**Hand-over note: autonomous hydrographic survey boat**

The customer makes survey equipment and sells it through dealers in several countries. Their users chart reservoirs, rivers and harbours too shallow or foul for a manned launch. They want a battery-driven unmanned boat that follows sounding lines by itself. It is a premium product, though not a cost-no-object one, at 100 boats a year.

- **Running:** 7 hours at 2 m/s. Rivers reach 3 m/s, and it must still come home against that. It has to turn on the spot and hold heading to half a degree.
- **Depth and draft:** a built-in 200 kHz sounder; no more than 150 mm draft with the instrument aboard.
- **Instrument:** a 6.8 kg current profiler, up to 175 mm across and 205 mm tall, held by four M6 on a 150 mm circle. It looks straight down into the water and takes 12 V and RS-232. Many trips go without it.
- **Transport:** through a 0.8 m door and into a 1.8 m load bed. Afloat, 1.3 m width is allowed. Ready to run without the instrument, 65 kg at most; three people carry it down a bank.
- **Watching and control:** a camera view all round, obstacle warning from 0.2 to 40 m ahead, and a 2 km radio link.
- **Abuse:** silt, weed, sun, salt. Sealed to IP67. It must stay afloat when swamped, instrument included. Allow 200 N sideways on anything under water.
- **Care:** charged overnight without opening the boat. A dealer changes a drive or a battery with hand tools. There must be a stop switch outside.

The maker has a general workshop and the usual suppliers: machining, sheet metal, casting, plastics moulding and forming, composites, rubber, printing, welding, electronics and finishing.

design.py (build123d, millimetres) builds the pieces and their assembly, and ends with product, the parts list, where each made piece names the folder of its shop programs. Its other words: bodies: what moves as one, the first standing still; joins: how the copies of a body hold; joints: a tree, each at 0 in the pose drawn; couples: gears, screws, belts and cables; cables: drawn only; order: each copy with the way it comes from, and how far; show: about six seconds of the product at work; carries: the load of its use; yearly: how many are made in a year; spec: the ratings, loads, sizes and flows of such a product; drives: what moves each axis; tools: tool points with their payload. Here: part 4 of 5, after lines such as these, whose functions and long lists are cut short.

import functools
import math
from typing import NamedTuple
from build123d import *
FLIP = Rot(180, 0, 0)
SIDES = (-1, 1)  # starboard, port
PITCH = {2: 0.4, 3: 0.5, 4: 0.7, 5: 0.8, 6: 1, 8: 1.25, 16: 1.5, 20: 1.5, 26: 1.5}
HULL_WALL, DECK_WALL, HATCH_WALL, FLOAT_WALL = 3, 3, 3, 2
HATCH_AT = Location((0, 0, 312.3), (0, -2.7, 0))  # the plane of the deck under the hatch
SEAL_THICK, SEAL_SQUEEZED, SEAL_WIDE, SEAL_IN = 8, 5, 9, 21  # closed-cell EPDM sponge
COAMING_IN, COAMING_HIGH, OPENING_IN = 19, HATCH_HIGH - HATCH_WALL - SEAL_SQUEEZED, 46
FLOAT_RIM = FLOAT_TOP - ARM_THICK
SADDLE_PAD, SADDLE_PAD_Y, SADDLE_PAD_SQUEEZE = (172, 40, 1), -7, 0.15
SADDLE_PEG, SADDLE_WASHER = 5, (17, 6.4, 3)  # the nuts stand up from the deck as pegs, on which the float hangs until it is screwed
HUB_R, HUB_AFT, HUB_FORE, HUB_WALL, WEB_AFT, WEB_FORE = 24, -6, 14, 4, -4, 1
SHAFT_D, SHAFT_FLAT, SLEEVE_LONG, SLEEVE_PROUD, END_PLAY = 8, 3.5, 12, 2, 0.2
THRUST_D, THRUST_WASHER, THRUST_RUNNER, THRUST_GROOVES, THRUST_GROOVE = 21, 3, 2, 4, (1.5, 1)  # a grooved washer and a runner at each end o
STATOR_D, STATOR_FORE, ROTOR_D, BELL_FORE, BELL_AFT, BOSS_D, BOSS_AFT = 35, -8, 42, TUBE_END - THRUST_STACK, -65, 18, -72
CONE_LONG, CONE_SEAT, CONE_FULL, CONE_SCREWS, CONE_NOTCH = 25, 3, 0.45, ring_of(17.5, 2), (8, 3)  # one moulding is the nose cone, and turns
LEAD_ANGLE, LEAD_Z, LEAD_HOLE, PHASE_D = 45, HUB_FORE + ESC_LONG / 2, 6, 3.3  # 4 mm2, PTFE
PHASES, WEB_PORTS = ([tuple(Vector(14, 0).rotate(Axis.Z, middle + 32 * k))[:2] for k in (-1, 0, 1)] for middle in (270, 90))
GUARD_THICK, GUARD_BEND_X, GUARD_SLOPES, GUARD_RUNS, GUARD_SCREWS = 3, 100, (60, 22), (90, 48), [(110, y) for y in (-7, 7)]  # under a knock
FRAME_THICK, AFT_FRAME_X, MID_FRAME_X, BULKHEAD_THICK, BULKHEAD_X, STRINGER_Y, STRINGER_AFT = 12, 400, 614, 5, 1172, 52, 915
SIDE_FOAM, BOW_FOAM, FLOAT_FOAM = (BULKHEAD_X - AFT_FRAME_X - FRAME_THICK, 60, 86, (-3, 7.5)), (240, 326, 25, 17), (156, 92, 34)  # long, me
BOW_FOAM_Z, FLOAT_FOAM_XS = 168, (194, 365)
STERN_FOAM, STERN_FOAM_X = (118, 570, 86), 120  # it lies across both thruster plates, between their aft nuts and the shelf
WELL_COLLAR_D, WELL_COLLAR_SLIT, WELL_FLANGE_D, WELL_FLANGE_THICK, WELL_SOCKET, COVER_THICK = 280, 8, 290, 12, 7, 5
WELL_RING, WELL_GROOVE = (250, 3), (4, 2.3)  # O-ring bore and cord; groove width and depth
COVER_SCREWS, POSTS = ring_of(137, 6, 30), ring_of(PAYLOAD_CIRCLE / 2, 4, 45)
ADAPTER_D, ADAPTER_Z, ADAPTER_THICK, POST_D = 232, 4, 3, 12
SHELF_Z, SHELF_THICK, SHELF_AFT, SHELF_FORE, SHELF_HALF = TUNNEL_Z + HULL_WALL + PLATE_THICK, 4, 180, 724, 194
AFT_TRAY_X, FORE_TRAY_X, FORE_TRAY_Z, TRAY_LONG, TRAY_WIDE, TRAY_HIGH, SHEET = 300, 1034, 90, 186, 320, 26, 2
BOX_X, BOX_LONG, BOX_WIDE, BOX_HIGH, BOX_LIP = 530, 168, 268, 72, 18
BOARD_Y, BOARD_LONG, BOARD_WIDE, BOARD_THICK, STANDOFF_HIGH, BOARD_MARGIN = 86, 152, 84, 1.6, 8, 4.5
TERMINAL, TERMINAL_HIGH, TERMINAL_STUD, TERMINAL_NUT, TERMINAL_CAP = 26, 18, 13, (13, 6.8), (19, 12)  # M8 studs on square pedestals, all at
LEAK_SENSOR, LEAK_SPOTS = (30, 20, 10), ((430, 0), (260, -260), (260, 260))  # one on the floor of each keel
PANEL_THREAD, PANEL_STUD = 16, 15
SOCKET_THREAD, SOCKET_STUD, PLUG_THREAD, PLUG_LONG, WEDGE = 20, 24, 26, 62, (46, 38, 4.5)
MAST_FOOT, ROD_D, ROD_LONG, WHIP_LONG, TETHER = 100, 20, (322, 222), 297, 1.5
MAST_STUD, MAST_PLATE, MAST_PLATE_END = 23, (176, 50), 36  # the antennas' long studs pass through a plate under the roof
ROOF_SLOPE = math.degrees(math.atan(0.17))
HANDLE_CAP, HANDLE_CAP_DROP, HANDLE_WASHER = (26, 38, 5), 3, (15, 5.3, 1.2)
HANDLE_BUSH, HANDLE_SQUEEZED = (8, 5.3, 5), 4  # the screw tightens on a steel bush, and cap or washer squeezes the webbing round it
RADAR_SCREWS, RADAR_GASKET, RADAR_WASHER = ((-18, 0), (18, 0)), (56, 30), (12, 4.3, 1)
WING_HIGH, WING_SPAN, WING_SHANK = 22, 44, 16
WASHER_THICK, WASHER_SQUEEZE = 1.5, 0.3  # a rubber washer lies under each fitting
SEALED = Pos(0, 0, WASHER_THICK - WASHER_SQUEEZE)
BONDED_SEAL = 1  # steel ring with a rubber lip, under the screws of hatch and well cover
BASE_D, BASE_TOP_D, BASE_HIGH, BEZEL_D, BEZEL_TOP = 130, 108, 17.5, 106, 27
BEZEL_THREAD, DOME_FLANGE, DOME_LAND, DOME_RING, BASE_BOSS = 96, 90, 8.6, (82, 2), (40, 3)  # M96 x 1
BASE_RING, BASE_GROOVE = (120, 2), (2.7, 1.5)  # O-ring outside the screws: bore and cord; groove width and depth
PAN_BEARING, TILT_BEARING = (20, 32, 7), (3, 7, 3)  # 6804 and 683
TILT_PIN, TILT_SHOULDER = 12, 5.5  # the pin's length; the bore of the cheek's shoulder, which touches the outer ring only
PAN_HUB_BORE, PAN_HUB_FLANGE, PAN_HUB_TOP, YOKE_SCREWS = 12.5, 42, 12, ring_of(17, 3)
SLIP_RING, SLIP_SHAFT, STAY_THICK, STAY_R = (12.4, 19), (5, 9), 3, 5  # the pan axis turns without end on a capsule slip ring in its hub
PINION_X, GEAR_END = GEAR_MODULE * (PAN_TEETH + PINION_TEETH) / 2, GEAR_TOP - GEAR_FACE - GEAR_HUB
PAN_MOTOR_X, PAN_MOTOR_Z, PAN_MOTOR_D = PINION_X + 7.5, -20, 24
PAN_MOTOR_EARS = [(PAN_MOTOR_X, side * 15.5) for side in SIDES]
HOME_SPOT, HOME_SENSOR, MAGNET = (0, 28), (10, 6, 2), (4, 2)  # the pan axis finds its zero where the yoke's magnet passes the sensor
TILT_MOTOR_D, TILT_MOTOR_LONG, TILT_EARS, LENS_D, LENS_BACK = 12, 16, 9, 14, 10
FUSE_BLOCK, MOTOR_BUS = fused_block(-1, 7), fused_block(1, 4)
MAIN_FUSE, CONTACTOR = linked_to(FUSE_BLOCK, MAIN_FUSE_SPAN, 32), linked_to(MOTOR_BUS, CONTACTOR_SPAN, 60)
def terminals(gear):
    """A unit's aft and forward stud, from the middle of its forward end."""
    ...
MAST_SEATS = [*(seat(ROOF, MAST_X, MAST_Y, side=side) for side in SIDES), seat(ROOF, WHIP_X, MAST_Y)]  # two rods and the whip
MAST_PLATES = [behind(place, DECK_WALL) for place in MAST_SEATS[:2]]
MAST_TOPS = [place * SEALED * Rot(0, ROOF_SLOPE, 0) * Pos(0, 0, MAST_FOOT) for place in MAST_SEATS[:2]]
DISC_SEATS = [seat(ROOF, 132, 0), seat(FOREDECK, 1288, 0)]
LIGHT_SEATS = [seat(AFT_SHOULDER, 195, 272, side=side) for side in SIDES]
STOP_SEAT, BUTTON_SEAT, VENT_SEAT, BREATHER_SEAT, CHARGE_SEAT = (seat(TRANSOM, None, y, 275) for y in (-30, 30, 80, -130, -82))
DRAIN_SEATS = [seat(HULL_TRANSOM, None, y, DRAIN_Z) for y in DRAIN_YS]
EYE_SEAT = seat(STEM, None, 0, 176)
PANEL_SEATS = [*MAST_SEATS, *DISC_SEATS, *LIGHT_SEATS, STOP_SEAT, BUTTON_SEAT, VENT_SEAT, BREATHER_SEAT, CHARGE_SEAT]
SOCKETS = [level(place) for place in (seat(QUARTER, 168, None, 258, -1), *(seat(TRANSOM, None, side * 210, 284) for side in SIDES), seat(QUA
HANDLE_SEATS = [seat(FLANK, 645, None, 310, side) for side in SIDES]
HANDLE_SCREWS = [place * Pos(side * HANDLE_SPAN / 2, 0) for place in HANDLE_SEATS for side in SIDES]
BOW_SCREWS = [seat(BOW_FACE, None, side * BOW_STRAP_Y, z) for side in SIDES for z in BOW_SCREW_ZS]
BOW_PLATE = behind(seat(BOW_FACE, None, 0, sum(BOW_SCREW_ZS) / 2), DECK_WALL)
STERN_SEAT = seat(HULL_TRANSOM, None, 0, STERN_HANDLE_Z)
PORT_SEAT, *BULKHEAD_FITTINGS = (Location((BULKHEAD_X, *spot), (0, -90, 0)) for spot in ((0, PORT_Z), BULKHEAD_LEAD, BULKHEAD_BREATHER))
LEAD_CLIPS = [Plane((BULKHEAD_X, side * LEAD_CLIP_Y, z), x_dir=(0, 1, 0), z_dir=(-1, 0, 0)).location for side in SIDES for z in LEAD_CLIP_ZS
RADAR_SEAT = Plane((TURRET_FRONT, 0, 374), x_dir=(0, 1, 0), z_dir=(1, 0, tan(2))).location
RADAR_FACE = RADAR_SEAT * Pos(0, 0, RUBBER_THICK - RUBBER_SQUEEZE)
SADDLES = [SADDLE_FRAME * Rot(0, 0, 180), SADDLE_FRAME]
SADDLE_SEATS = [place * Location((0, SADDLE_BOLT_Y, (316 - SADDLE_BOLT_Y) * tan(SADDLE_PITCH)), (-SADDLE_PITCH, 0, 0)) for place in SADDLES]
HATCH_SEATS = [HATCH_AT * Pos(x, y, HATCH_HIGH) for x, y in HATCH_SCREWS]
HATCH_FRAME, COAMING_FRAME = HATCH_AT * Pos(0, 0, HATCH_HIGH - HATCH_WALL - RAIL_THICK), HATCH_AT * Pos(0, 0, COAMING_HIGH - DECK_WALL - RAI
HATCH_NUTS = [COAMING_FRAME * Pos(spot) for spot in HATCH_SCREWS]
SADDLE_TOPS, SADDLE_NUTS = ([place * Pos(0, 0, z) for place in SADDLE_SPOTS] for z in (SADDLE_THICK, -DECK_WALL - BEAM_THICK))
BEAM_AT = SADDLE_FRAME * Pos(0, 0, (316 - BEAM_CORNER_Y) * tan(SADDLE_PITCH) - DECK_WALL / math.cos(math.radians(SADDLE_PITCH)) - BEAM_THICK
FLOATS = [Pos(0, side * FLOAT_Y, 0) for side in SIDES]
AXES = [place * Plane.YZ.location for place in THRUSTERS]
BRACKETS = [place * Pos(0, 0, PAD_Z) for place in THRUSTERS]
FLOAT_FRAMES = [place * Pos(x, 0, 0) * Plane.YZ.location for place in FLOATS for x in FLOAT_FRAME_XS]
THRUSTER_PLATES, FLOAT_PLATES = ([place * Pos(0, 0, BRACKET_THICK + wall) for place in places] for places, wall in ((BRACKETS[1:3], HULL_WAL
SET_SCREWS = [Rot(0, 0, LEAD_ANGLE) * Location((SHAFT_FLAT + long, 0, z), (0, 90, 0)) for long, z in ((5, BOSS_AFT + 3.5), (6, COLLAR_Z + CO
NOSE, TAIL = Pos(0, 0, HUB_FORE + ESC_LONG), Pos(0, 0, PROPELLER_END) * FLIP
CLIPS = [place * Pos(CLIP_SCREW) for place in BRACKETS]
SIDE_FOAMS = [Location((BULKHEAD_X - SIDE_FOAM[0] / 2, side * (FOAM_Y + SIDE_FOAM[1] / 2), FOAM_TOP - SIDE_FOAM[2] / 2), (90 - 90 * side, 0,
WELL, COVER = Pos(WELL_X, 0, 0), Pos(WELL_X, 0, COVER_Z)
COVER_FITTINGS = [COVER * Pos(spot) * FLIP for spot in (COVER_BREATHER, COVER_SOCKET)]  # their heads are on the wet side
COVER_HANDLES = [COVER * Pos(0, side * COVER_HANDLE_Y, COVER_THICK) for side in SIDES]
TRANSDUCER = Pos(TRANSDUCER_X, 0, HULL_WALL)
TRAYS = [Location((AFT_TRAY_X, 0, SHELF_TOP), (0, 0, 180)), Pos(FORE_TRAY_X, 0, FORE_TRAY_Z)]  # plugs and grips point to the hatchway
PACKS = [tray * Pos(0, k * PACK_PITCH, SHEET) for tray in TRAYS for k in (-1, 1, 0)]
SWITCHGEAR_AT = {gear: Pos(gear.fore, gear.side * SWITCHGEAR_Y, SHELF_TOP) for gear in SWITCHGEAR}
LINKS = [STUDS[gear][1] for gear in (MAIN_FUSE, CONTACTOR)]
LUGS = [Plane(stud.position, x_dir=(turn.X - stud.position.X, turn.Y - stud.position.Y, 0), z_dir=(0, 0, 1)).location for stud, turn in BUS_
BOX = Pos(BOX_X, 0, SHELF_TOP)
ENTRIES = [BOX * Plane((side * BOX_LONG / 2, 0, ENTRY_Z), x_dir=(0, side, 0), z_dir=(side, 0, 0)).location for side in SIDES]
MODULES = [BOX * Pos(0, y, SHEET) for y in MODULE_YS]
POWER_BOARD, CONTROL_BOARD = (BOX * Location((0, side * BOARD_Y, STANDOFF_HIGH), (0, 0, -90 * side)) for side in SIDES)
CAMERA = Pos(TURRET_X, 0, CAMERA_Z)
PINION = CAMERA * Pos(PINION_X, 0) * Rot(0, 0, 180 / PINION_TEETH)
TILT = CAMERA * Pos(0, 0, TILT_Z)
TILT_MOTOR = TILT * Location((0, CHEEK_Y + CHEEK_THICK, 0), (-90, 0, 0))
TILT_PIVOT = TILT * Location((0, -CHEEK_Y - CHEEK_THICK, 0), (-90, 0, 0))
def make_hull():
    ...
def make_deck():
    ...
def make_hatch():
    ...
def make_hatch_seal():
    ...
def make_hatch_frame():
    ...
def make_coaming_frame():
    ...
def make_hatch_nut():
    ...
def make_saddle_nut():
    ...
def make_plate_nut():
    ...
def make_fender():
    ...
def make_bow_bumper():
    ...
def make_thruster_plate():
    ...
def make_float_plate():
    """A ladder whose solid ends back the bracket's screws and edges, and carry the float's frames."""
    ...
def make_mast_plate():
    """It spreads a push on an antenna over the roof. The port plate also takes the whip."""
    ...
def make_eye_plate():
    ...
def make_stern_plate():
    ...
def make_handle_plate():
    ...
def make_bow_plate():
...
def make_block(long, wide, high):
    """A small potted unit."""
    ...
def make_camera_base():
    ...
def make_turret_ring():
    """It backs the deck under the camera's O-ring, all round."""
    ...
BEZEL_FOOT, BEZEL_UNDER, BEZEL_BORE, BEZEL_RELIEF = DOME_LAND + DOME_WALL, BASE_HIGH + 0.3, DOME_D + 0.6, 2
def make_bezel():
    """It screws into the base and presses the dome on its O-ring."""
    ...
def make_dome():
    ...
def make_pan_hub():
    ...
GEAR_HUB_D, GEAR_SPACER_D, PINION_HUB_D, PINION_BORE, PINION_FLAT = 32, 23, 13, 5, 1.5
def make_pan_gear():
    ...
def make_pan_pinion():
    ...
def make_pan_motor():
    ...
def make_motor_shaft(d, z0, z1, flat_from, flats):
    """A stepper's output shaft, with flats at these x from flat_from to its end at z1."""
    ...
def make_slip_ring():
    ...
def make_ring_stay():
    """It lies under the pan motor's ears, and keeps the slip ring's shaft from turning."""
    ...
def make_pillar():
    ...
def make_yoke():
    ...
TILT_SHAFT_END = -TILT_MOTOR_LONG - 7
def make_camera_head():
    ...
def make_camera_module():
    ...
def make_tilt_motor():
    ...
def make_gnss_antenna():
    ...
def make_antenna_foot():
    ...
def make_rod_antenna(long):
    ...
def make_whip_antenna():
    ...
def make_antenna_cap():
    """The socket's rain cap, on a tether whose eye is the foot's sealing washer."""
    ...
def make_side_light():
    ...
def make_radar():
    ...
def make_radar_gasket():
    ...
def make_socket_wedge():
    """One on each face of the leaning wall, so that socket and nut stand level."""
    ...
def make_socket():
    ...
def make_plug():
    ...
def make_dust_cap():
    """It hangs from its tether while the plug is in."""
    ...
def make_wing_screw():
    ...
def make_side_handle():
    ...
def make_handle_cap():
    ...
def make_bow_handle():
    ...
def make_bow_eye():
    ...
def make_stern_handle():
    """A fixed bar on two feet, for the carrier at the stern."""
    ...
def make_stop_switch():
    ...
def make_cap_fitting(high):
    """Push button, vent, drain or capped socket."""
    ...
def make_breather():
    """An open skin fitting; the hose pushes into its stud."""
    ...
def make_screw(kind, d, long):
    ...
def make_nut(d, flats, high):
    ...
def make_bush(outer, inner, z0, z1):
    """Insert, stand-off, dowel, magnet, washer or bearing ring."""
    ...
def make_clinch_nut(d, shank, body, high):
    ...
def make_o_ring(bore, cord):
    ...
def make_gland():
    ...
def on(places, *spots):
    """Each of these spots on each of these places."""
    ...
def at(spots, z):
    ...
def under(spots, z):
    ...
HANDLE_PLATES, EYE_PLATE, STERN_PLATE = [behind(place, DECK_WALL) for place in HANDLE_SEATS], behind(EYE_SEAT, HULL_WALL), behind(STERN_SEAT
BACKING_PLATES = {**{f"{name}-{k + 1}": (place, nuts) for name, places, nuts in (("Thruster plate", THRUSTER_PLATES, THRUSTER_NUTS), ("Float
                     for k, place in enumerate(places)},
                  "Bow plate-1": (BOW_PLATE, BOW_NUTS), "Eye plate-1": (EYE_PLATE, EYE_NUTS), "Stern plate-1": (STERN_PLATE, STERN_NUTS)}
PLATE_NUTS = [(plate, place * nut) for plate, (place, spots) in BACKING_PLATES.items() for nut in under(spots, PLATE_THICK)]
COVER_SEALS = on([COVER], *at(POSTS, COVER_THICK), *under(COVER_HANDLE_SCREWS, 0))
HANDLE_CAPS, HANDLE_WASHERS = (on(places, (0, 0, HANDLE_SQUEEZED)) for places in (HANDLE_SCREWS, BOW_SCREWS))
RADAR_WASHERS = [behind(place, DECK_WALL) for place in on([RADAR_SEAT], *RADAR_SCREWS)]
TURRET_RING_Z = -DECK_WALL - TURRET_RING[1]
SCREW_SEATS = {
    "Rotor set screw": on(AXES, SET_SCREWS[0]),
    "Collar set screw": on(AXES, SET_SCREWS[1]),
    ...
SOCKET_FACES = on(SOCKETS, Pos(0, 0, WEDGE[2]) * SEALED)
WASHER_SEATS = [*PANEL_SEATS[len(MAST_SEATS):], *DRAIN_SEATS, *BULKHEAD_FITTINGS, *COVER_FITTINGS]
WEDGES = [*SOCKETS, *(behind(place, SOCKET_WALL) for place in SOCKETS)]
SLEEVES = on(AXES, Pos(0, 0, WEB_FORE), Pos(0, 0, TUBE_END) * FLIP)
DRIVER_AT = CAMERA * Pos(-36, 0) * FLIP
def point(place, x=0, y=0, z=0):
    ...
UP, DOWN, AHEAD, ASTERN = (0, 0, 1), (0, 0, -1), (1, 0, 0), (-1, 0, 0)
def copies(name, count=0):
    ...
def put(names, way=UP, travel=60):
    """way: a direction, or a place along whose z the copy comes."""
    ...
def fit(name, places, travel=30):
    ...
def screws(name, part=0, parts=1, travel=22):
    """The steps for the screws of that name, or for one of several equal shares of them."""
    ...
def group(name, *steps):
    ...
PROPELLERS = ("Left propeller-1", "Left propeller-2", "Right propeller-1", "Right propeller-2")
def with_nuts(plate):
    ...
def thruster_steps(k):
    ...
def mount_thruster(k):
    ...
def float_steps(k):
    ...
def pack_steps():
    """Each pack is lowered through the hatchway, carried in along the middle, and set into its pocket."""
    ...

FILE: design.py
def assembly_order():
    washers = fit("Panel washer", WASHER_SEATS)
    nuts = screws("Panel nut")
    panel = ("Antenna foot-1", "Antenna foot-2", "Whip antenna-1", "GNSS antenna-1", "GNSS antenna-2", "Green light-1", "Red light-1", "Stop button-1", "Power button-1", "Vent-1", "Breather-1", "Charge socket-1")
    port, starboard, seals = (0, 1, 0), (0, -1, 0), fit("Bonded seal", HATCH_SEATS + COVER_SEALS)
    return [
        *(step for k in range(4) for step in thruster_steps(k)), float_steps(0), float_steps(1),
        group("camera head", put("Camera head-1"), put("Camera module-1", AHEAD)),
        group("tilt pivot", put(["Tilt bearing outer ring-1", "Tilt bearing inner ring-1"]), put("Tilt pin-1", port)),  # the m6 pin is pressed in flush while the inner ring lies on the anvil
        group("camera", put("Camera base-1"), put(["Pan bearing outer ring-1", "Pan bearing inner ring-1"]), put("Pan hub-1"), put("Pan gear-1", DOWN), *screws("Gear set screw"), put(["Slip ring-1", "Slip ring shaft-1"], DOWN),
              put("Home sensor-1"), put("@yoke"), *screws("Yoke screw"), put("@camera head"), put(["Tilt motor-1", "Tilt motor shaft-1"], port), *screws("Tilt motor screw"), put("@tilt pivot", starboard),
              put(copies("Pillar", 2), DOWN), put("@pan drive", DOWN), put("Ring stay-1", DOWN), *screws("Pan motor screw"), put("Camera driver-1", DOWN), put("Dome O-ring-1", UP, 80), put("Dome-1", UP, 80), put("Bezel-1", UP, 80)),
        group("well blank", put("Well adapter-1"), put(copies("Well post", 4)), *screws("Post screw")),
        group("well cover", put("Well cover-1"), *washers[-2:], put(["Breather-2", "Payload socket-1"], DOWN), *nuts[-2:], put(copies("Cover handle", 2)), *seals[8:], *screws("Grip screw"),
              put("@well blank", DOWN), *seals[4:8], *screws("Payload screw")),
        group("control box", put("Control box-1"), *screws("Clinch nut"), *screws("Module nut"), put(copies("Stand-off"), DOWN), put("Cable entry-1", ASTERN), put("Cable entry-2", AHEAD),
              *(step for k, name in enumerate(("Sounder module-1", "Router-1", "Data radio-1", "RTK receiver-1")) for step in (put(name, UP, 80), *screws("Module screw", k, 4))),
              put(["Power board-1", "Control board-1"], UP, 100), *screws("Board screw")),
        group("deck", put("Deck-1"), put("Coaming frame-1", HATCH_AT * FLIP, 130), *fit("Hatch nut", [nut * FLIP for nut in HATCH_NUTS]), put("Saddle beam-1", DOWN, 100), *fit("Saddle nut", [nut * FLIP for nut in SADDLE_NUTS]),
              *fit("@Handle plate", HANDLE_PLATES), put("@Bow plate-1", BOW_PLATE, 30), *fit("Side handle", HANDLE_SEATS), put("Bow handle-1", (1, 0, 1)), *fit("Handle bush", HANDLE_SCREWS + BOW_SCREWS),
              *fit("Handle cap", HANDLE_CAPS), *screws("Handle screw"), *fit("Strap washer", HANDLE_WASHERS), *screws("Strap screw"), *fit("Mast plate", MAST_PLATES), *fit("Antenna cap", MAST_SEATS), *washers[:-7],
              *(put(name, seat, 30) for name, seat in zip(panel, PANEL_SEATS)), *nuts[:len(panel)], *fit("Socket wedge", WEDGES[:4]), *fit("Socket washer", SOCKETS), *fit("Socket", SOCKETS), *fit("Socket wedge", WEDGES)[4:], *screws("Socket nut"),
              put("Radar gasket-1", RADAR_SEAT), put("Radar-1", RADAR_SEAT), *fit("Radar washer", RADAR_WASHERS), *screws("Radar screw"),
              put("Turret ring-1", DOWN), put("Camera O-ring-1"), put("@camera"), *screws("Camera screw")),
        put("Hull-1"), put("Transducer-1", UP, 240), put("Well tube-1", UP, 240), put("Well collar-1", UP, 240), put("@Thruster plate-1", UP, 130), put("@Thruster plate-2", UP, 130),
        put("Aft frame-1", UP, 240), put("Mid frame-1", UP, 240), put(copies("Stringer", 2), UP, 240), put("Well flange-1"), put("@bulkhead", UP, 240), *washers[-7:-4], *fit("Drain", DRAIN_SEATS), *nuts[len(panel):-4],
        put("@Eye plate-1", EYE_PLATE, 30), put("Bow eye-1", EYE_SEAT), put("@Stern plate-1", STERN_PLATE, 30), put("Stern handle-1", STERN_SEAT), *screws("Eye screw"), put(["Bow foam-1", *copies("Side foam", 2)], UP, 140), put(copies("Leak sensor", 3), UP, 240),
        put("Shelf-1", UP, 120), *screws("Shelf screw"), *screws("Shelf foot screw"), put(copies("Battery tray", 2), UP, 150), put(copies("Tray liner", 2), UP, 150), *screws("Aft tray screw"), *screws("Tray screw", travel=36),
        put("Stern foam-1", UP, 140), put("@deck", UP, 150), {"put": ["Fender-1"], "in_place": "wound"},  # the strip is pushed over the flanges, once round the hull
        put("Bow bumper-1", AHEAD, 200), *mount_thruster(1), *mount_thruster(2),
        # From here on all goes in through the hatchway, and comes out that way for repair; the leads are plugged before the lid is shut
        *({"put": pair, "path": [[0, 0, 90], [16, -side * 60, 0], [0, 0, 180]]} for side, pair in zip(SIDES, (["Fuse block-1", "Main fuse-1"], ["Contactor-1", "Motor bus-1"]))), *screws("Switchgear screw"),
        put(copies("Bus link", 2), UP, 240), *({"put": [f"Cable lug-{k + 1}"], "path": [[0, 0, 50], [50, 0, 0], [0, 0, 200]]} for k in range(2)),
        *({"put": [f"Cable lug-{k + 3}"], "path": [[0, 0, 25], [0, side * 8, 0], [0, 0, 220]]} for k, side in enumerate(SIDES)), *screws("Terminal nut"), *fit("Terminal cap", SCREW_SEATS["Terminal nut"]),
        {"put": ["@control box"], "path": [[0, 0, 90], [16, 0, 0], [0, 0, 180]]}, *screws("Box screw"), put("Well O-ring-1", UP, 220), put("@well cover", UP, 380), *screws("Cover screw"),
        {"put": ["Box lid-1"], "path": [[0, 0, 70], [16, 0, 0], [0, 0, 120]]}, *screws("Lid screw"), *pack_steps(),
        *({"put": [name], "in_place": "threaded"} for name in copies("Battery strap", 2)),
        group("hatch", put("Hatch-1"), put(["Hatch frame-1", "Hatch seal-1"], HATCH_AT * FLIP)), put("@hatch", HATCH_AT),
        *(put(f"@float {k + 1}", seat, 120) for k, seat in enumerate(SADDLE_SEATS)), *seals[:4], *fit("Saddle washer", SADDLE_TOPS), *screws("Wing screw"),
        *fit("Dust cap", SOCKETS), *fit("Plug", SOCKETS), put("Long rod antenna-1"), put("Short rod antenna-1")]


SUB_GROUPS = [*map(with_nuts, BACKING_PLATES), *(group(f"float hull {k + 1}", put(f"Float hull-{k + 1}"), put(f"@Float plate-{k + 1}"), put(copies("Float frame", 4)[2 * k:2 * k + 2])) for k in range(2)),
              group("pan drive", put(["Pan motor-1", "Pan motor shaft-1"]), put("Pan pinion-1"), *screws("Pinion set screw")),
              group("yoke", put("Camera yoke-1"), put("Home magnet-1", DOWN)),
              group("bulkhead", put("Bulkhead-1"), put(["Inspection port-1", *copies("Lead clip", 4)], ASTERN), *fit("Panel washer", WASHER_SEATS)[-4:-2], put(["Gland-1", "Vent-2"], ASTERN), *screws("Panel nut")[-4:-2])]

if __name__ == "__main__":
    here, seats = Location(), SCREW_SEATS
    duct, stator_base, stator, rotor, shaft, sleeve, collar = make_duct(), make_stator_base(), make_stator(), make_rotor(), make_shaft(), make_sleeve(), make_collar()
    left_propeller, right_propeller, nose_cone, bracket, weed_guard, thruster_plate = make_propeller(-1), make_propeller(1), make_nose_cone(), make_bracket(), make_weed_guard(), make_thruster_plate()
    float_hull, float_foam, saddle, handle_plate, hatch_nut, saddle_nut, plate_nut = make_float_hull(), make_float_foam(), make_saddle(), make_handle_plate(), make_hatch_nut(), make_saddle_nut(), make_plate_nut()
    float_plate, float_frame, mast_plate, thrust_washer, thrust_runner = make_float_plate(), make_float_frame(), make_mast_plate(), make_thrust_washer(), make_bush(THRUST_D, SHAFT_D, 0, THRUST_RUNNER)
    bus_link, lug, terminal_cap, lead_clip, leak_sensor, drain = make_bus_link(), make_cable_lug(), make_terminal_cap(), make_lead_clip(), make_block(*LEAK_SENSOR), make_cap_fitting(6)
    side_foam, saddle_pad, lead_bush = make_side_foam(), make_saddle_pad(), make_bush(LEAD_HOLE, PHASE_D + 0.1, WEB_AFT - 1, WEB_FORE + 1)
    panel_washer, socket_washer = (make_bush(outer, inner, -WASHER_THICK, 0) for outer, inner in ((22, PANEL_THREAD), (30, SOCKET_THREAD)))
    saddle_washer, strap_washer, radar_washer, handle_bush = (make_bush(outer, inner, 0, high) for outer, inner, high in (SADDLE_WASHER, HANDLE_WASHER, RADAR_WASHER, HANDLE_BUSH))
    bonded_seal, clip, vent, breather, cover_handle, handle_cap = make_bush(11, 6, 0, BONDED_SEAL), make_cable_clip(), make_cap_fitting(8), make_breather(), make_cover_handle(), make_handle_cap()
    stringer, post, tray, liner, battery, strap, esc = make_stringer(), make_well_post(), make_battery_tray(), make_tray_liner(), make_battery(), make_strap(), make_speed_controller()
    entry, module, pillar, disc, foot, rain_cap, light = make_cable_entry(), make_module(), make_pillar(), make_gnss_antenna(), make_antenna_foot(), make_antenna_cap(), make_side_light()
    wedge, socket, plug, dust_cap, wing_screw, handle = make_socket_wedge(), make_socket(), make_plug(), make_dust_cap(), make_wing_screw(), make_side_handle()
    set_m3x5, set_m3x6, set_m4x5, set_m4x6 = (make_screw("set", *size) for size in ((3, 5), (3, 6), (4, 5), (4, 6)))
    cap_m3x10, cap_m3x30, cap_m5x16, cap_m6x16 = (make_screw("cap", *size) for size in ((3, 10), (3, 30), (5, 16), (6, 16)))
    tapping_2, tapping_4x16, tapping_4x32 = (make_screw("pan", *size) for size in ((2.2, 6.5), (4.2, 16), (4.2, 32)))
    sunk_m3x8, sunk_m4x10, sunk_m5x14, sunk_m5x18 = (make_screw("sunk", *size) for size in ((3, 8), (4, 10), (5, 14), (5, 18)))
    button_m3x6, button_m3x10, button_m4x6, button_m4x8, button_m4x10, button_m4x12 = (make_screw("button", *size) for size in ((3, 6), (3, 10), (4, 6), (4, 8), (4, 10), (4, 12)))
    button_m3x12, button_m4x20, button_m5x14, button_m5x16, button_m6x16 = (make_screw("button", *size) for size in ((3, 12), (4, 20), (5, 14), (5, 16), (6, 16)))
    nut_m8, nut_m16, nut_m20, insert, standoff = make_nut(8, *TERMINAL_NUT), make_nut(16, 24, 8), make_nut(20, 30, 10), make_bush(5, 4, -6, 0), make_bush(4.2, 3, 0, STANDOFF_HIGH)
    clinch_m3, clinch_m4 = make_clinch_nut(3, 4.2, 6.3, 1.5), make_clinch_nut(4, 5.4, 7.9, 2)
    assembly = Compound(children=[
        here * make_hull(),  # Hull-1
        here * make_deck(),  # Deck-1
        HATCH_AT * make_hatch(),  # Hatch-1
        HATCH_AT * Pos(0, 0, COAMING_HIGH + (SEAL_SQUEEZED - SEAL_THICK) / 2) * make_hatch_seal(),  # Hatch seal-1
        HATCH_FRAME * make_hatch_frame(),  # Hatch frame-1
        COAMING_FRAME * make_coaming_frame(),  # Coaming frame-1
        *[place * hatch_nut for place in HATCH_NUTS],  # Hatch nut
        *[place * bonded_seal for place in HATCH_SEATS + COVER_SEALS],  # Bonded seal
        here * make_fender(),  # Fender-1
        here * make_bow_bumper(),  # Bow bumper-1
        Pos(AFT_FRAME_X, 0, 0) * Plane.YZ.location * make_aft_frame(),  # Aft frame-1
        Pos(MID_FRAME_X, 0, 0) * Plane.YZ.location * make_mid_frame(),  # Mid frame-1
        Pos(BULKHEAD_X, 0, 0) * Plane.YZ.location * make_bulkhead(),  # Bulkhead-1
        PORT_SEAT * make_inspection_port(),  # Inspection port-1
        *[place * lead_clip for place in LEAD_CLIPS],  # Lead clip
        *[Pos(0, side * STRINGER_Y + FRAME_THICK / 2, 0) * Plane.XZ.location * stringer for side in SIDES],  # Stringer
        Pos(BULKHEAD_X + BULKHEAD_THICK + BOW_FOAM[0] / 2, 0, BOW_FOAM_Z) * make_bow_foam(),  # Bow foam-1
        *[place * side_foam for place in SIDE_FOAMS],  # Side foam
        Pos(STERN_FOAM_X, 0, SHELF_Z) * make_stern_foam(),  # Stern foam-1
        *[place * thruster_plate for place in THRUSTER_PLATES],  # Thruster plate
        BEAM_AT * make_saddle_beam(),  # Saddle beam-1
        *[place * saddle_nut for place in SADDLE_NUTS],  # Saddle nut
        *[place * handle_plate for place in HANDLE_PLATES],  # Handle plate
        BOW_PLATE * make_bow_plate(),  # Bow plate-1
        EYE_PLATE * make_eye_plate(),  # Eye plate-1
        STERN_PLATE * make_stern_plate(),  # Stern plate-1
        *[place * mast_plate for place in MAST_PLATES],  # Mast plate
        *[place * plate_nut for _, place in PLATE_NUTS],  # Plate nut
        *[place * float_hull for place in FLOATS],  # Float hull
        *[place * float_plate for place in FLOAT_PLATES],  # Float plate
        *[place * float_frame for place in FLOAT_FRAMES],  # Float frame
        *[place * float_foam for place in on(FLOATS, *((x, 0, FLOAT_RIM) for x in FLOAT_FOAM_XS))],  # Float foam
        FLOATS[0] * Pos(0, 0, FLOAT_RIM) * make_float_arm(-1),  # Starboard arm-1
        FLOATS[1] * Pos(0, 0, FLOAT_RIM) * make_float_arm(1),  # Port arm-1
        *[place * saddle for place in SADDLES],  # Saddle
        *[place * saddle_pad for place in on(SADDLE_SEATS, (0, 0, -SADDLE_PAD_SQUEEZE))],  # Saddle pad
        *[place * saddle_washer for place in SADDLE_TOPS],  # Saddle washer
        *[place * duct for place in AXES],  # Duct
        *[place * stator_base for place in AXES],  # Stator base
        *[place * stator for place in AXES],  # Stator
        *[place * lead_bush for place in on(AXES, *PHASES)],  # Lead bush
        *[place * rotor for place in AXES],  # Rotor
        *[place * Rot(0, 0, LEAD_ANGLE) * shaft for place in AXES],  # Shaft
        *[place * sleeve for place in SLEEVES],  # Sleeve
        *[place * thrust_washer for place in SLEEVES],  # Thrust washer
        *[place * thrust_runner for place in on(SLEEVES, (0, 0, THRUST_WASHER + END_PLAY))],  # Thrust runner
        *[place * collar for place in AXES],  # Collar
        *[place * left_propeller for place in AXES[:2]],  # Left propeller
        *[place * right_propeller for place in AXES[2:]],  # Right propeller
        *[place * esc for place in AXES],  # Speed controller

        *[place * NOSE * nose_cone for place in AXES],  # Nose cone
        *[place * TAIL * nose_cone for place in AXES],  # Tail cone
        *[place * bracket for place in BRACKETS],  # Bracket
        *[place * Pos(0, 0, -GUARD_THICK) * weed_guard for place in BRACKETS],  # Weed guard
        *[place * clip for place in CLIPS],  # Cable clip
        WELL * make_well_tube(),  # Well tube-1
        WELL * Pos(0, 0, HULL_WALL) * make_well_collar(),  # Well collar-1
        COVER * Pos(0, 0, -WELL_FLANGE_THICK) * make_well_flange(),  # Well flange-1
        COVER * Pos(0, 0, -WELL_GROOVE[1] / 2) * make_o_ring(*WELL_RING),  # Well O-ring-1
        COVER * make_well_cover(),  # Well cover-1
        *[place * cover_handle for place in COVER_HANDLES],  # Cover handle
        *[place * post for place in on([WELL], *at(POSTS, ADAPTER_Z + ADAPTER_THICK))],  # Well post
        WELL * Pos(0, 0, ADAPTER_Z) * make_well_adapter(),  # Well adapter-1
        TRANSDUCER * make_transducer(),  # Transducer-1
        BULKHEAD_FITTINGS[0] * SEALED * make_gland(),  # Gland-1
        *[place * SEALED * breather for place in (BREATHER_SEAT, COVER_FITTINGS[0])],  # Breather
        COVER_FITTINGS[1] * SEALED * make_cap_fitting(24),  # Payload socket-1
        *[place * tray for place in TRAYS],  # Battery tray
        *[place * Pos(0, 0, SHEET) * liner for place in TRAYS],  # Tray liner
        *[place * battery for place in PACKS],  # Battery
        *[place * strap for place in TRAYS],  # Battery strap
        *[place * leak_sensor for place in at(LEAK_SPOTS, HULL_WALL)],  # Leak sensor
        Pos(0, 0, SHELF_Z) * make_shelf(),  # Shelf-1
        SWITCHGEAR_AT[FUSE_BLOCK] * make_switchgear(FUSE_BLOCK),  # Fuse block-1
        SWITCHGEAR_AT[MAIN_FUSE] * make_switchgear(MAIN_FUSE),  # Main fuse-1
        SWITCHGEAR_AT[CONTACTOR] * make_switchgear(CONTACTOR),  # Contactor-1
        SWITCHGEAR_AT[MOTOR_BUS] * make_switchgear(MOTOR_BUS),  # Motor bus-1
        *[place * bus_link for place in LINKS],  # Bus link
        *[place * lug for place in LUGS],  # Cable lug
        BOX * make_control_box(),  # Control box-1
        BOX * Pos(0, 0, BOX_HIGH) * make_box_lid(),  # Box lid-1
        *[place * entry for place in ENTRIES],  # Cable entry
        MODULES[0] * module,  # Sounder module-1
        MODULES[1] * module,  # Router-1
        MODULES[2] * module,  # Data radio-1
        MODULES[3] * module,  # RTK receiver-1
        POWER_BOARD * make_power_board(),  # Power board-1
        CONTROL_BOARD * make_control_board(),  # Control board-1
        CAMERA * Pos(0, 0, TURRET_RING_Z) * make_turret_ring(),  # Turret ring-1
        CAMERA * Pos(0, 0, BASE_GROOVE[1] / 2) * make_o_ring(*BASE_RING),  # Camera O-ring-1
        CAMERA * make_camera_base(),  # Camera base-1
        CAMERA * Pos(0, 0, (PAN_BEARING[2] + DOME_LAND) / 2) * make_o_ring(*DOME_RING),  # Dome O-ring-1
        CAMERA * make_dome(),  # Dome-1
        CAMERA * make_bezel(),  # Bezel-1
        CAMERA * make_bush(PAN_BEARING[1], 24, 0, PAN_BEARING[2]),  # Pan bearing outer ring-1
        CAMERA * make_bush(23.8, PAN_BEARING[0], 0, PAN_BEARING[2]),  # Pan bearing inner ring-1
        CAMERA * make_pan_hub(),  # Pan hub-1
        CAMERA * make_pan_gear(),  # Pan gear-1
        PINION * make_pan_pinion(),  # Pan pinion-1
        *[place * pillar for place in on([CAMERA], *PAN_MOTOR_EARS)],  # Pillar
        CAMERA * make_pan_motor(),  # Pan motor-1
        PINION * make_motor_shaft(PINION_BORE, PAN_MOTOR_Z - 4.4, PAN_MOTOR_Z + 10, PAN_MOTOR_Z + 4, (-PINION_FLAT, PINION_FLAT)),  # Pan motor shaft-1
        CAMERA * make_slip_ring(),  # Slip ring-1
        CAMERA * make_bush(SLIP_SHAFT[0], 0, GEAR_END - SLIP_SHAFT[1], GEAR_END + 3.9),  # Slip ring shaft-1
        CAMERA * make_ring_stay(),  # Ring stay-1
        DRIVER_AT * make_block(16, 30, 10),  # Camera driver-1
        CAMERA * make_yoke(),  # Camera yoke-1
        CAMERA * Pos(*HOME_SPOT, PAN_HUB_TOP - 2) * make_bush(MAGNET[0], 0, 0, MAGNET[1]),  # Home magnet-1
        CAMERA * Pos(*HOME_SPOT, PAN_BEARING[2]) * make_block(*HOME_SENSOR),  # Home sensor-1
        TILT_MOTOR * make_tilt_motor(),  # Tilt motor-1
        TILT_MOTOR * make_motor_shaft(3, 3.9 - TILT_MOTOR_LONG, TILT_SHAFT_END, -TILT_MOTOR_LONG - 0.5, (-1,)),  # Tilt motor shaft-1
        TILT * make_camera_head(),  # Camera head-1
        TILT * Location((LENS_BACK, 0, 0), (0, 90, 0)) * make_camera_module(),  # Camera module-1
        TILT_PIVOT * make_bush(TILT_BEARING[1], 4.5, 0, TILT_BEARING[2]),  # Tilt bearing outer ring-1
        TILT_PIVOT * make_bush(4.3, TILT_BEARING[0], 0, TILT_BEARING[2]),  # Tilt bearing inner ring-1
        TILT_PIVOT * make_bush(TILT_BEARING[0], 0, 0, TILT_PIN),  # Tilt pin-1
        RADAR_FACE * make_radar(),  # Radar-1
        RADAR_FACE * FLIP * make_radar_gasket(),  # Radar gasket-1
        *[place * radar_washer for place in RADAR_WASHERS],  # Radar washer
        *[place * SEALED * disc for place in DISC_SEATS],  # GNSS antenna
        *[place * rain_cap for place in MAST_SEATS],  # Antenna cap
        *[place * SEALED * foot for place in MAST_SEATS[:2]],  # Antenna foot
        MAST_TOPS[0] * make_rod_antenna(ROD_LONG[0]),  # Long rod antenna-1
        MAST_TOPS[1] * make_rod_antenna(ROD_LONG[1]),  # Short rod antenna-1
        MAST_SEATS[2] * SEALED * make_whip_antenna(),  # Whip antenna-1
        LIGHT_SEATS[0] * SEALED * light,  # Green light-1
        LIGHT_SEATS[1] * SEALED * light,  # Red light-1
        STOP_SEAT * SEALED * make_stop_switch(),  # Stop button-1
        BUTTON_SEAT * SEALED * make_cap_fitting(4),  # Power button-1
        *[place * SEALED * vent for place in (VENT_SEAT, BULKHEAD_FITTINGS[1])],  # Vent
        CHARGE_SEAT * SEALED * make_cap_fitting(14),  # Charge socket-1
        *[place * SEALED * drain for place in DRAIN_SEATS],  # Drain
        EYE_SEAT * make_bow_eye(),  # Bow eye-1
        STERN_SEAT * make_stern_handle(),  # Stern handle-1
        *[place * handle for place in HANDLE_SEATS],  # Side handle
        here * make_bow_handle(),  # Bow handle-1
        *[place * handle_bush for place in on(HANDLE_SCREWS + BOW_SCREWS, (0, 0, HANDLE_SQUEEZED - HANDLE_BUSH[2]))],  # Handle bush
        *[place * handle_cap for place in HANDLE_CAPS],  # Handle cap
        *[place * strap_washer for place in HANDLE_WASHERS],  # Strap washer
        *[place * SEALED * panel_washer for place in WASHER_SEATS],  # Panel washer
        *[place * wedge for place in WEDGES],  # Socket wedge
        *[place * socket_washer for place in SOCKET_FACES],  # Socket washer
        *[place * socket for place in SOCKET_FACES],  # Socket
        *[place * dust_cap for place in SOCKET_FACES],  # Dust cap
        *[place * plug for place in SOCKET_FACES],  # Plug
        *[place * set_m4x5 for place in seats["Rotor set screw"]],  # Rotor set screw
        *[place * set_m4x6 for place in seats["Collar set screw"]],  # Collar set screw
        *[place * cap_m3x10 for place in seats["Propeller screw"]],  # Propeller screw
        *[place * sunk_m3x8 for place in seats["Duct screw"]],  # Duct screw
        *[place * cap_m3x30 for place in seats["Nose screw"]],  # Nose screw
        *[place * insert for place in seats["Insert"]],  # Insert
        *[place * sunk_m4x10 for place in seats["Pad screw"]],  # Pad screw
        *[place * sunk_m5x14 for place in seats["Mount screw"]],  # Mount screw
        *[place * button_m4x8 for place in seats["Guard screw"]],  # Guard screw
        *[place * button_m4x6 for place in seats["Clip screw"]],  # Clip screw
        *[place * button_m5x16 for place in seats["Arm screw"]],  # Arm screw
        *[place * wing_screw for place in seats["Wing screw"]],  # Wing screw
        *[place * sunk_m5x18 for place in seats["Handle screw"]],  # Handle screw
        *[place * button_m5x14 for place in seats["Strap screw"]],  # Strap screw
        *[place * button_m4x12 for place in seats["Radar screw"]],  # Radar screw
        *[place * nut_m16 for place in seats["Panel nut"]],  # Panel nut
        *[place * nut_m20 for place in seats["Socket nut"]],  # Socket nut
        *[place * sunk_m5x14 for place in seats["Eye screw"]],  # Eye screw
        *[place * cap_m5x16 for place in seats["Cover screw"]],  # Cover screw
        *[place * button_m6x16 for place in seats["Post screw"]],  # Post screw
        *[place * cap_m6x16 for place in seats["Payload screw"]],  # Payload screw
        *[place * button_m6x16 for place in seats["Grip screw"]],  # Grip screw
        *[place * tapping_4x32 for place in seats["Tray screw"]],  # Tray screw
        *[place * button_m4x20 for place in seats["Aft tray screw"]],  # Aft tray screw
        *[place * tapping_4x16 for place in seats["Shelf screw"]],  # Shelf screw
        *[place * button_m4x10 for place in seats["Shelf foot screw"]],  # Shelf foot screw
        *[place * button_m4x8 for place in seats["Switchgear screw"]],  # Switchgear screw
        *[place * nut_m8 for place in seats["Terminal nut"]],  # Terminal nut
        *[place * terminal_cap for place in seats["Terminal nut"]],  # Terminal cap
        *[place * button_m4x8 for place in seats["Box screw"]],  # Box screw
        *[place * clinch_m4 for place in seats["Clinch nut"]],  # Clinch nut
        *[place * clinch_m3 for place in seats["Module nut"]],  # Module nut
        *[place * button_m4x8 for place in seats["Lid screw"]],  # Lid screw
        *[place * button_m3x6 for place in seats["Module screw"]],  # Module screw
        *[place * standoff for place in seats["Stand-off"]],  # Stand-off
        *[place * button_m3x6 for place in seats["Board screw"]],  # Board screw
        *[place * button_m3x12 for place in seats["Camera screw"]],  # Camera screw
        *[place * button_m3x10 for place in seats["Pan motor screw"]],  # Pan motor screw
        *[place * button_m3x6 for place in seats["Yoke screw"]],  # Yoke screw
        *[place * tapping_2 for place in seats["Tilt motor screw"]],  # Tilt motor screw
        *[place * set_m3x6 for place in seats["Gear set screw"]],  # Gear set screw
        *[place * set_m3x5 for place in seats["Pinion set screw"]],  # Pinion set screw
    ])

LIME, BLACK, NYLON, STEEL, ANODISED = "#b4dc3c paint", "black plastic", "PA12", "stainless steel 316", "anodised aluminium"
SKIN, FRAME, RUBBER, FOAM, ACETAL, GLASS_NYLON, BRASS, COPPER = "PC-ABS", "ABS", "rubber EPDM", "foam", "acetal (POM)", "PA6-GF30", "brass C360", "copper"
PLATE, BAR, EXTRUSION, CASTING = "aluminium 5052-H32", "aluminium 6061-T6", "aluminium 6063-T6", "aluminium A356"


def made(folder, material, finish, **more):
    return {"folder": folder, "material": material, "finish": finish, **more}


def unit(name, grams, finish=BLACK, *threads, **more):
    return {"bought": name, "grams": grams, "finish": finish, **({"threads": list(threads)} if threads else {}), **more}


def thread(male, d, place, deep, pitch=0):
    """A thread that runs in from a place along -z."""
    return {"male": male, "d": d, "pitch": pitch or PITCH[d], "from": list(point(place)), "to": list(point(place, z=-deep))}


def stainless(size):
    return {"bought": size, "material": STEEL}


def locked(size):
    return stainless(f"{size} with nylon patch")


def main_studs(gear):
    return [thread(True, 8, Pos(x, y, TERMINAL_HIGH + TERMINAL_STUD), TERMINAL_STUD) for x, y in terminals(gear)]


STUD, LONG_STUD = (thread(True, PANEL_THREAD, Pos(), long) for long in (PANEL_STUD, MAST_STUD))
MOTOR = "flooded frameless brushless outrunner motor 29 V 1000 W, 35 x 38 stator, sensorless"
CAPSULE = "capsule slip ring 12.4 mm, 12 ways, for HD video"
PAN_STEPPER, TILT_STEPPER = "geared stepper motor 24BYJ48 12 V, 64:1", "micro geared stepper motor 12 mm 12 V, 100:1, with home switch"

product = {
    "name": "Autonomous hydrographic survey boat",
    "yearly": 100,
    "pieces": {
        "Hull": made("hull", SKIN, "#111214 paint"),
        "Deck": made("deck", SKIN, LIME),
        "Hatch": made("hatch", SKIN, LIME),
        "Hatch seal": made("hatch_seal", FOAM, "black foam"),
        "Hatch nut": made("hatch_nut", STEEL, "stainless steel"),
        "Hatch frame": made("hatch_frame", PLATE, ANODISED),
        "Coaming frame": made("coaming_frame", PLATE, ANODISED),
        "Bonded seal": unit("bonded seal M6, 11 x 1, stainless ring with EPDM lip", 0.4, "stainless steel", material=STEEL),
        "Fender": unit("EPDM U-profile fender strip 18 x 17, cut to length", 750, "#26262a rubber", material=RUBBER),
        "Bow bumper": made("bow_bumper", RUBBER, "#45434a rubber"),
        "Aft frame": made("aft_frame", FRAME, "grey plastic"),
        "Mid frame": made("mid_frame", FRAME, "grey plastic"),
        "Bulkhead": made("bulkhead", FRAME, "grey plastic"),
        "Inspection port": unit("inspection port 100 mm, screw lid on an O-ring, ABS", 110, "white plastic", material=FRAME),
        "Lead clip": unit("bonded saddle clip for two 5 mm leads, ABS", 2, material=FRAME),
        "Stringer": made("stringer", FRAME, "grey plastic"),
        "Bow foam": made("bow_foam", FOAM, "#e6d9a8 foam"),
        "Side foam": made("side_foam", FOAM, "#e6d9a8 foam"),
        "Stern foam": made("stern_foam", FOAM, "#e6d9a8 foam"),
        "Thruster plate": made("thruster_plate", PLATE, ANODISED),
        "Saddle beam": made("saddle_beam", PLATE, ANODISED),
        "Saddle nut": made("saddle_nut", STEEL, "stainless steel"),
        "Plate nut": made("plate_nut", STEEL, "stainless steel"),
        "Handle plate": made("handle_plate", PLATE, ANODISED),
        "Bow plate": made("bow_plate", PLATE, ANODISED),
        "Eye plate": made("eye_plate", PLATE, ANODISED),
        "Stern plate": made("stern_plate", PLATE, ANODISED),
        "Mast plate": made("mast_plate", PLATE, ANODISED),
        "Float hull": made("float_hull", SKIN, "#1c1e24 paint"),
        "Float plate": made("float_plate", PLATE, ANODISED),
        "Float frame": made("float_frame", FRAME, "grey plastic"),
        "Float foam": made("float_foam", FOAM, "#e6d9a8 foam"),
        "Starboard arm": made("starboard_arm", PLATE, LIME),
        "Port arm": made("port_arm", PLATE, LIME),
        "Saddle": made("saddle", EXTRUSION, LIME),
        "Saddle pad": made("saddle_pad", RUBBER, "black rubber"),
        "Saddle washer": unit("heavy washer DIN 7349 M6, stainless", 4.6, "stainless steel", material=STEEL),
        "Duct": made("duct", GLASS_NYLON, BLACK),
        "Stator base": made("stator_base", CASTING, "black paint"),
        "Stator": unit(MOTOR, 215, "copper"),
        "Rotor": unit(MOTOR, 165, "stainless steel", thread(False, 4, SET_SCREWS[0] * Pos(0, 0, 0.5), 5), *(thread(False, 3, place, BELL_FORE - BELL_AFT) for place in under(CONE_SCREWS, BELL_AFT))),
        "Lead bush": unit("rubber cable sleeve 3.4 x 6 x 7", 0.2, "black rubber", material=RUBBER),
        "Shaft": made("shaft", STEEL, "stainless steel"),
        "Sleeve": unit("PEEK plain bearing 8 x 10 x 12, water-lubricated", 0.5, "#d8c98a plastic", material=ACETAL),
        # As in wet-rotor pumps: at the rated 117 N the pair bears 0.5 MPa at 4.5 m/s, and is harder than silt
        "Thrust washer": unit("silicon carbide thrust washer 21 x 10.1 x 3, lapped, with four water grooves", 2.4, "dark grey ceramic", material="ceramic"),
        "Thrust runner": unit("silicon carbide thrust runner 21 x 8 x 2, lapped", 1.8, "dark grey ceramic", material="ceramic"),
        "Collar": unit("shaft collar DIN 705 A8, stainless", 9, "stainless steel", thread(False, 4, SET_SCREWS[1] * Pos(0, 0, -1.5), 4), material=STEEL),
        "Left propeller": made("left_propeller", GLASS_NYLON, "dark grey plastic"),
        "Right propeller": made("right_propeller", GLASS_NYLON, "dark grey plastic"),
        "Nose cone": made("nose_cone", GLASS_NYLON, BLACK),
        "Tail cone": made("nose_cone", GLASS_NYLON, BLACK),
        "Bracket": made("bracket", BAR, "black anodised aluminium"),
        "Weed guard": made("weed_guard", PLATE, "black anodised aluminium"),
        "Cable clip": unit("rubber-lined P-clip 12 mm, 12 wide, stainless", 7, "stainless steel", material=STEEL),
        "Well tube": made("well_tube", "PVC", "dark grey plastic"),
        "Well collar": made("well_collar", FRAME, "grey plastic"),
        "Well flange": made("well_flange", PLATE, ANODISED),
        "Well O-ring": {"bought": "ORING 250x3", "material": RUBBER},
        "Well cover": made("well_cover", PLATE, ANODISED),
        "Well post": made("well_post", BAR, ANODISED),
        "Cover handle": unit("bow handle 100 x 45, aluminium, tapped M6", 45, ANODISED, *(thread(False, 6, hole.place, hole.depth) for hole in COVER_HANDLE_HOLES), material=BAR),
        "Well adapter": made("well_adapter", PLATE, ANODISED),
        "Transducer": unit("echo sounder transducer 200 kHz, 5 degree beam, potted, flush mount", 380),
        "Gland": unit("cable gland M16 x 1.5, long thread, IP68", 10, BLACK, STUD),
        "Breather": unit("skin fitting M16, 8 bore, with push-in socket for 10 mm hose", 8, BLACK, STUD),
        "Payload socket": unit("wet-mate bulkhead socket M16 with blanking cap, 6 pins, 12 V and RS-232, IP68", 35, "stainless steel", STUD),
        "Battery tray": made("battery_tray", PLATE, ANODISED),
        "Tray liner": made("tray_liner", FRAME, "grey plastic"),
        "Battery": unit("lithium-ion battery pack 29 V 17.4 Ah 60 A with protection board and thermistor, for parallel use, sealed", 2600, "#2b3a55 plastic"),
        "Battery strap": unit("webbing strap 25 mm with cam buckle", 55, "black fabric", material="fabric", flexible=True),
        "Speed controller": unit("potted brushless speed controller (ESC) 50 V 100 A for flooded thrusters, reversing, sensorless, with current limit and a pull-up on its throttle input, IP68", 90),
        "Leak sensor": unit("bilge leak sensor, two probes, with plugs for further sensors", 8),
        "Shelf": made("shelf", PLATE, ANODISED),
        "Fuse block": unit("covered fuse block 350 A with 6 x 60 A, 30 A and 5 A fuses and minus bar, M8 studs at opposite ends, 58 V", 380, BLACK, *main_studs(FUSE_BLOCK)),
        "Main fuse": unit("covered MEGA fuse holder with 300 A fuse, M8 studs, 58 V", 110, BLACK, *main_studs(MAIN_FUSE)),
        "Contactor": unit("sealed DC contactor 350 A with precharge, M8 studs, plain coil 12 V 6 W", 430, BLACK, *main_studs(CONTACTOR)),
        "Motor bus": unit("covered distribution block 350 A with four 60 A fuses and minus bar, M8 studs at opposite ends, 58 V", 300, BLACK, *main_studs(MOTOR_BUS)),
        "Bus link": made("bus_link", COPPER, "tin"),  # the sleeves that insulate links and lugs are left out
        "Cable lug": unit("tubular cable lug 50 mm2 for M8, tinned copper", 24, "tin", material=COPPER),
        "Terminal nut": stainless("ISO4032 M8"),
        "Terminal cap": unit("push-on insulating cap for M8 nut, EPDM", 1.5, "black rubber", material=RUBBER),
        "Control box": made("control_box", PLATE, ANODISED),
        "Box lid": made("box_lid", PLATE, ANODISED),
        "Cable entry": unit("split membrane cable entry plate, 15 leads", 30, "grey rubber", material=RUBBER),
        "Sounder module": unit("echo sounder electronics module 200 kHz 12 V 5 W", 110, ANODISED),
        "Router": unit("4G and Wi-Fi router with Ethernet switch 12 V 4 W, external antenna", 110, ANODISED),
        "Data radio": unit("2.4 GHz data radio 12 V 4 W, external antenna", 110, ANODISED),
        "RTK receiver": unit("two-antenna RTK receiver with inertial unit and UHF modem 12 V 3 W, external antennas", 110, ANODISED),
        "Power board": made("power_board", "FR4", "green"),
        "Control board": made("control_board", "FR4", "green"),
        "Turret ring": made("turret_ring", PLATE, ANODISED),
        "Camera O-ring": {"bought": "ORING 120x2", "material": RUBBER},
        "Camera base": made("camera_base", BAR, "#23263c paint", threads=[thread(False, BEZEL_THREAD, Pos(0, 0, BASE_HIGH), BASE_HIGH - BEZEL_FOOT + 0.4, 1)]),
        "Dome O-ring": {"bought": "ORING 82x2", "material": RUBBER},
        "Dome": unit("optical camera dome 80 mm, polycarbonate", 40, "clear", material="PC"),
        "Bezel": made("bezel", ACETAL, "white plastic", threads=[thread(True, BEZEL_THREAD, Pos(0, 0, BEZEL_UNDER - BEZEL_RELIEF), BEZEL_UNDER - BEZEL_RELIEF - BEZEL_FOOT, 1)]),
        "Pan bearing outer ring": {"bought": "BEARING 6804"},
        "Pan bearing inner ring": {"bought": "BEARING 6804"},
        "Pan hub": made("pan_hub", BAR, "aluminium"),
        "Pan gear": made("pan_gear", ACETAL, "white plastic"),
        "Pan pinion": made("pan_pinion", BRASS, "brass"),
        "Pillar": unit("hexagon pillar M3 x 20, male and female", 3, "brass", thread(True, 3, Pos(0, 0, 6), 6), thread(False, 3, Pos(0, 0, PAN_MOTOR_Z) * FLIP, 8)),
        "Pan motor": unit(PAN_STEPPER, 30, "zinc steel"),
        "Pan motor shaft": unit(PAN_STEPPER, 2, "brass"),
        "Slip ring": unit(CAPSULE, 7),
        "Slip ring shaft": unit(CAPSULE, 1),
        "Ring stay": made("ring_stay", NYLON, "light grey plastic"),
        "Camera driver": unit("potted IP video encoder with Ethernet port and stepper driver module 12 V 3 W", 10),
        "Camera yoke": made("camera_yoke", NYLON, "light grey plastic"),
        "Home magnet": {"bought": "MAGNET 4x2"},
        "Home sensor": unit("potted Hall switch 5 V with lead", 0.5),
        "Tilt motor": unit(TILT_STEPPER, 9, "zinc steel"),
        "Tilt motor shaft": unit(TILT_STEPPER, 0.5, "stainless steel"),
        "Camera head": made("camera_head", NYLON, "#3c3a4c plastic"),
        "Camera module": unit("camera module 1080p with lens, 14 mm barrel", 6),
        "Tilt bearing outer ring": {"bought": "BEARING 683"},
        "Tilt bearing inner ring": {"bought": "BEARING 683"},
        "Tilt pin": {"bought": f"ISO2338 {TILT_BEARING[0]}x{TILT_PIN}"},
        "Radar": unit("millimetre-wave radar 77 GHz, 0.2 to 40 m, CAN, 12 V 2.5 W, IP67", 120, "#2c2f2c plastic", *(thread(False, 4, Pos(spot) * FLIP, 9) for spot in RADAR_SCREWS)),
        "Radar gasket": made("radar_gasket", RUBBER, "black rubber"),
        "Radar washer": unit("large washer ISO 7093 M4, stainless", 0.8, "stainless steel", material=STEEL),
        "GNSS antenna": unit("multi-band GNSS antenna, screw mount, IP67", 90, "white plastic", STUD),
        "Antenna cap": unit("rain cap with tether for N socket", 5, "black rubber", material=RUBBER),
        "Antenna foot": unit("swivel antenna foot with N bulkhead socket, long thread, IP67", 115, BLACK, LONG_STUD, thread(False, PANEL_THREAD, Rot(0, ROOF_SLOPE, 0) * Pos(0, 0, MAST_FOOT), PANEL_STUD + 3)),
        "Long rod antenna": unit("glass-fibre rod antenna 4G, N plug", 130, "#a9adb8 plastic", STUD),
        "Short rod antenna": unit("glass-fibre rod antenna 2.4 GHz, N plug", 100, "#a9adb8 plastic", STUD),
        "Whip antenna": unit("UHF whip antenna on swivel foot, long thread, IP67", 65, "#9aa88a plastic", LONG_STUD),
        "Green light": unit("navigation side light, green LED, 12 V 1 W, IP67", 40, "#24443c plastic", STUD),
        "Red light": unit("navigation side light, red LED, 12 V 1 W, IP67", 40, "#5a1e1e plastic", STUD),
        "Stop button": unit("latching emergency stop button 16 mm, IP67", 25, "red plastic", STUD),
        "Power button": unit("latching push button 16 mm, IP67", 15, "stainless steel", STUD),
        "Vent": unit("membrane vent M16, IP68", 5, BLACK, STUD),
        "Charge socket": unit("charging socket M16 with screw cap, two shrouded poles 30 A, keyed, IP68", 30, BLACK, STUD),
        "Drain": unit("drain socket M16 with screw plug", 20, "stainless steel", STUD),
        "Bow eye": unit("pad eye 8 mm for two M5 screws, stainless, black", 85, "black paint", material=STEEL),
        "Stern handle": unit("grab handle 100 x 45 on two feet for M5 screws, aluminium", 68, "black anodised aluminium", material=BAR),
        "Side handle": unit("webbing carry handle with rubber grip", 60, "#232022 rubber", material=RUBBER),
        "Bow handle": unit("long webbing carry handle with rubber grip", 75, "#2e2c30 rubber", material=RUBBER),
        "Handle bush": unit("spacer bush 8 x 5.3 x 5, stainless", 1.1, "stainless steel", material=STEEL),
        "Handle cap": made("handle_cap", PLATE, "#232022 paint"),
        "Strap washer": unit("large washer ISO 7093 M5, stainless", 1.5, "stainless steel", material=STEEL),
        "Panel washer": unit("sealing washer 16 x 22 x 1.5, EPDM", 0.3, "black rubber", material=RUBBER),
        "Socket washer": unit("sealing washer 20 x 30 x 1.5, EPDM", 0.7, "black rubber", material=RUBBER),
        "Socket wedge": made("socket_wedge", NYLON, LIME),
        "Socket": unit("panel socket with square flange, two poles 80 A and two signal pins, keyed, IP68", 45, BLACK, thread(True, SOCKET_THREAD, Pos(), SOCKET_STUD), thread(True, PLUG_THREAD, Pos(0, 0, 17), 14)),
        "Dust cap": unit("dust cap with tether", 5, "#e8321e rubber", material=RUBBER),
        "Plug": unit("cable plug with locking ring, two poles 80 A and two signal pins, keyed, IP68", 70, "#26262a plastic", thread(False, PLUG_THREAD, Pos(0, 0, 17), 12)),
        "Wing screw": unit("wing screw M6 x 16 with nylon patch, stainless", 27, "polished stainless steel", thread(True, 6, Pos(), WING_SHANK), material=STEEL),
        "Rotor set screw": locked("ISO4026 M4x5"),
        "Collar set screw": locked("ISO4026 M4x6"),
        "Propeller screw": locked("ISO4762 M3x10"),
        "Duct screw": locked("ISO10642 M3x8"),
        "Nose screw": locked("ISO4762 M3x30"),
        "Insert": {"bought": "INSERT M4x6"},
        "Pad screw": locked("ISO10642 M4x10"),
        "Mount screw": locked("ISO10642 M5x14"),
        "Guard screw": locked("ISO7380 M4x8"),
        "Clip screw": locked("ISO7380 M4x6"),
        "Arm screw": {**locked("ISO7380 M5x16"), "finish": LIME},
        "Handle screw": {**locked("ISO10642 M5x18"), "finish": "blackened steel"},
        "Strap screw": locked("ISO7380 M5x14"),
        "Radar screw": locked("ISO7380 M4x12"),
        "Panel nut": stainless("ISO4035 M16x1.5"),  # these and the socket nuts are run up to squeeze the rubber washer, and locked with sealant that is left out
        "Socket nut": stainless("ISO4035 M20x1.5"),
        "Eye screw": locked("ISO10642 M5x14"),
        "Cover screw": locked("ISO4762 M5x16"),
        "Payload screw": locked("ISO4762 M6x16"),
        "Grip screw": locked("ISO7380 M6x16"),
        "Post screw": locked("ISO7380 M6x16"),
        "Aft tray screw": locked("ISO7380 M4x20"),
        "Tray screw": stainless("TAPPING 4.2x32"),
        "Shelf screw": stainless("TAPPING 4.2x16"),
        "Shelf foot screw": locked("ISO7380 M4x10"),
        "Switchgear screw": locked("ISO7380 M4x8"),
        "Box screw": locked("ISO7380 M4x8"),
        "Clinch nut": {"bought": "CLINCH M4"},
        "Module nut": {"bought": "CLINCH M3"},
        "Lid screw": locked("ISO7380 M4x8"),
        "Module screw": locked("ISO7380 M3x6"),
        "Stand-off": {"bought": "STANDOFF M3x8"},
        "Board screw": locked("ISO7380 M3x6"),
        "Camera screw": locked("ISO7380 M3x12"),
        "Pan motor screw": locked("ISO7380 M3x10"),
        "Yoke screw": locked("ISO7380 M3x6"),
        "Tilt motor screw": stainless("TAPPING 2.2x6.5"),
        "Gear set screw": locked("ISO4026 M3x6"),
        "Pinion set screw": locked("ISO4026 M3x5"),
    },
    "bodies": {
        "boat": [],
        **{f"propeller {k + 1}": [PROPELLERS[k], *(f"{name}-{k + 1}" for name in ("Tail cone", "Rotor", "Shaft", "Collar", "Rotor set screw", "Collar set screw")), *copies("Propeller screw")[2 * k:2 * k + 2],
                                  *copies("Thrust runner", 8)[2 * k:2 * k + 2]] for k in range(4)},
        "camera yoke": ["Pan hub-1", "Slip ring-1", "Pan bearing inner ring-1", "Pan gear-1", "Gear set screw-1", "Camera yoke-1", "Home magnet-1", *copies("Yoke screw"), "Tilt motor-1", *copies("Tilt motor screw"),
                        "Tilt bearing outer ring-1"],
        "pan pinion": ["Pan pinion-1", "Pan motor shaft-1", "Pinion set screw-1"],
        "camera head": ["Camera head-1", "Camera module-1", "Tilt motor shaft-1", "Tilt pin-1", "Tilt bearing inner ring-1"],
    },
    # Plastic is bonded to plastic with methacrylate, and to aluminium with 0.5 of elastic polyurethane; the bond lines are left out
    "joins": [
        *([name, "Hull-1", "glue"] for name in ("Deck-1", "Fender-1", "Bow bumper-1", "Aft frame-1", "Mid frame-1", "Bulkhead-1", *copies("Stringer", 2), *copies("Thruster plate", 2),
                                                "Well tube-1", "Well collar-1", "Transducer-1", "Eye plate-1", "Stern plate-1", *copies("Leak sensor", 3))),

        *([name, "Deck-1", "glue"] for name in ("Coaming frame-1", "Bulkhead-1", "Saddle beam-1", *copies("Handle plate", 2), "Bow plate-1", *copies("Mast plate", 2), "Turret ring-1", *copies("Socket wedge", 8))),
        *([name, "Coaming frame-1", "glue"] for name in copies("Hatch nut", 4)), *([name, "Saddle beam-1", "glue"] for name in copies("Saddle nut", 4)),
        *([f"Plate nut-{k + 1}", plate, "glue"] for k, (plate, _) in enumerate(PLATE_NUTS)),
        *([name, "Bulkhead-1", "glue"] for name in (*copies("Stringer", 2), "Inspection port-1", *copies("Lead clip", 4), "Bow foam-1", *copies("Side foam", 2))), *([name, "Aft frame-1", "glue"] for name in copies("Side foam", 2)),
        *(["Stern foam-1", name, "glue"] for name in copies("Thruster plate", 2)),
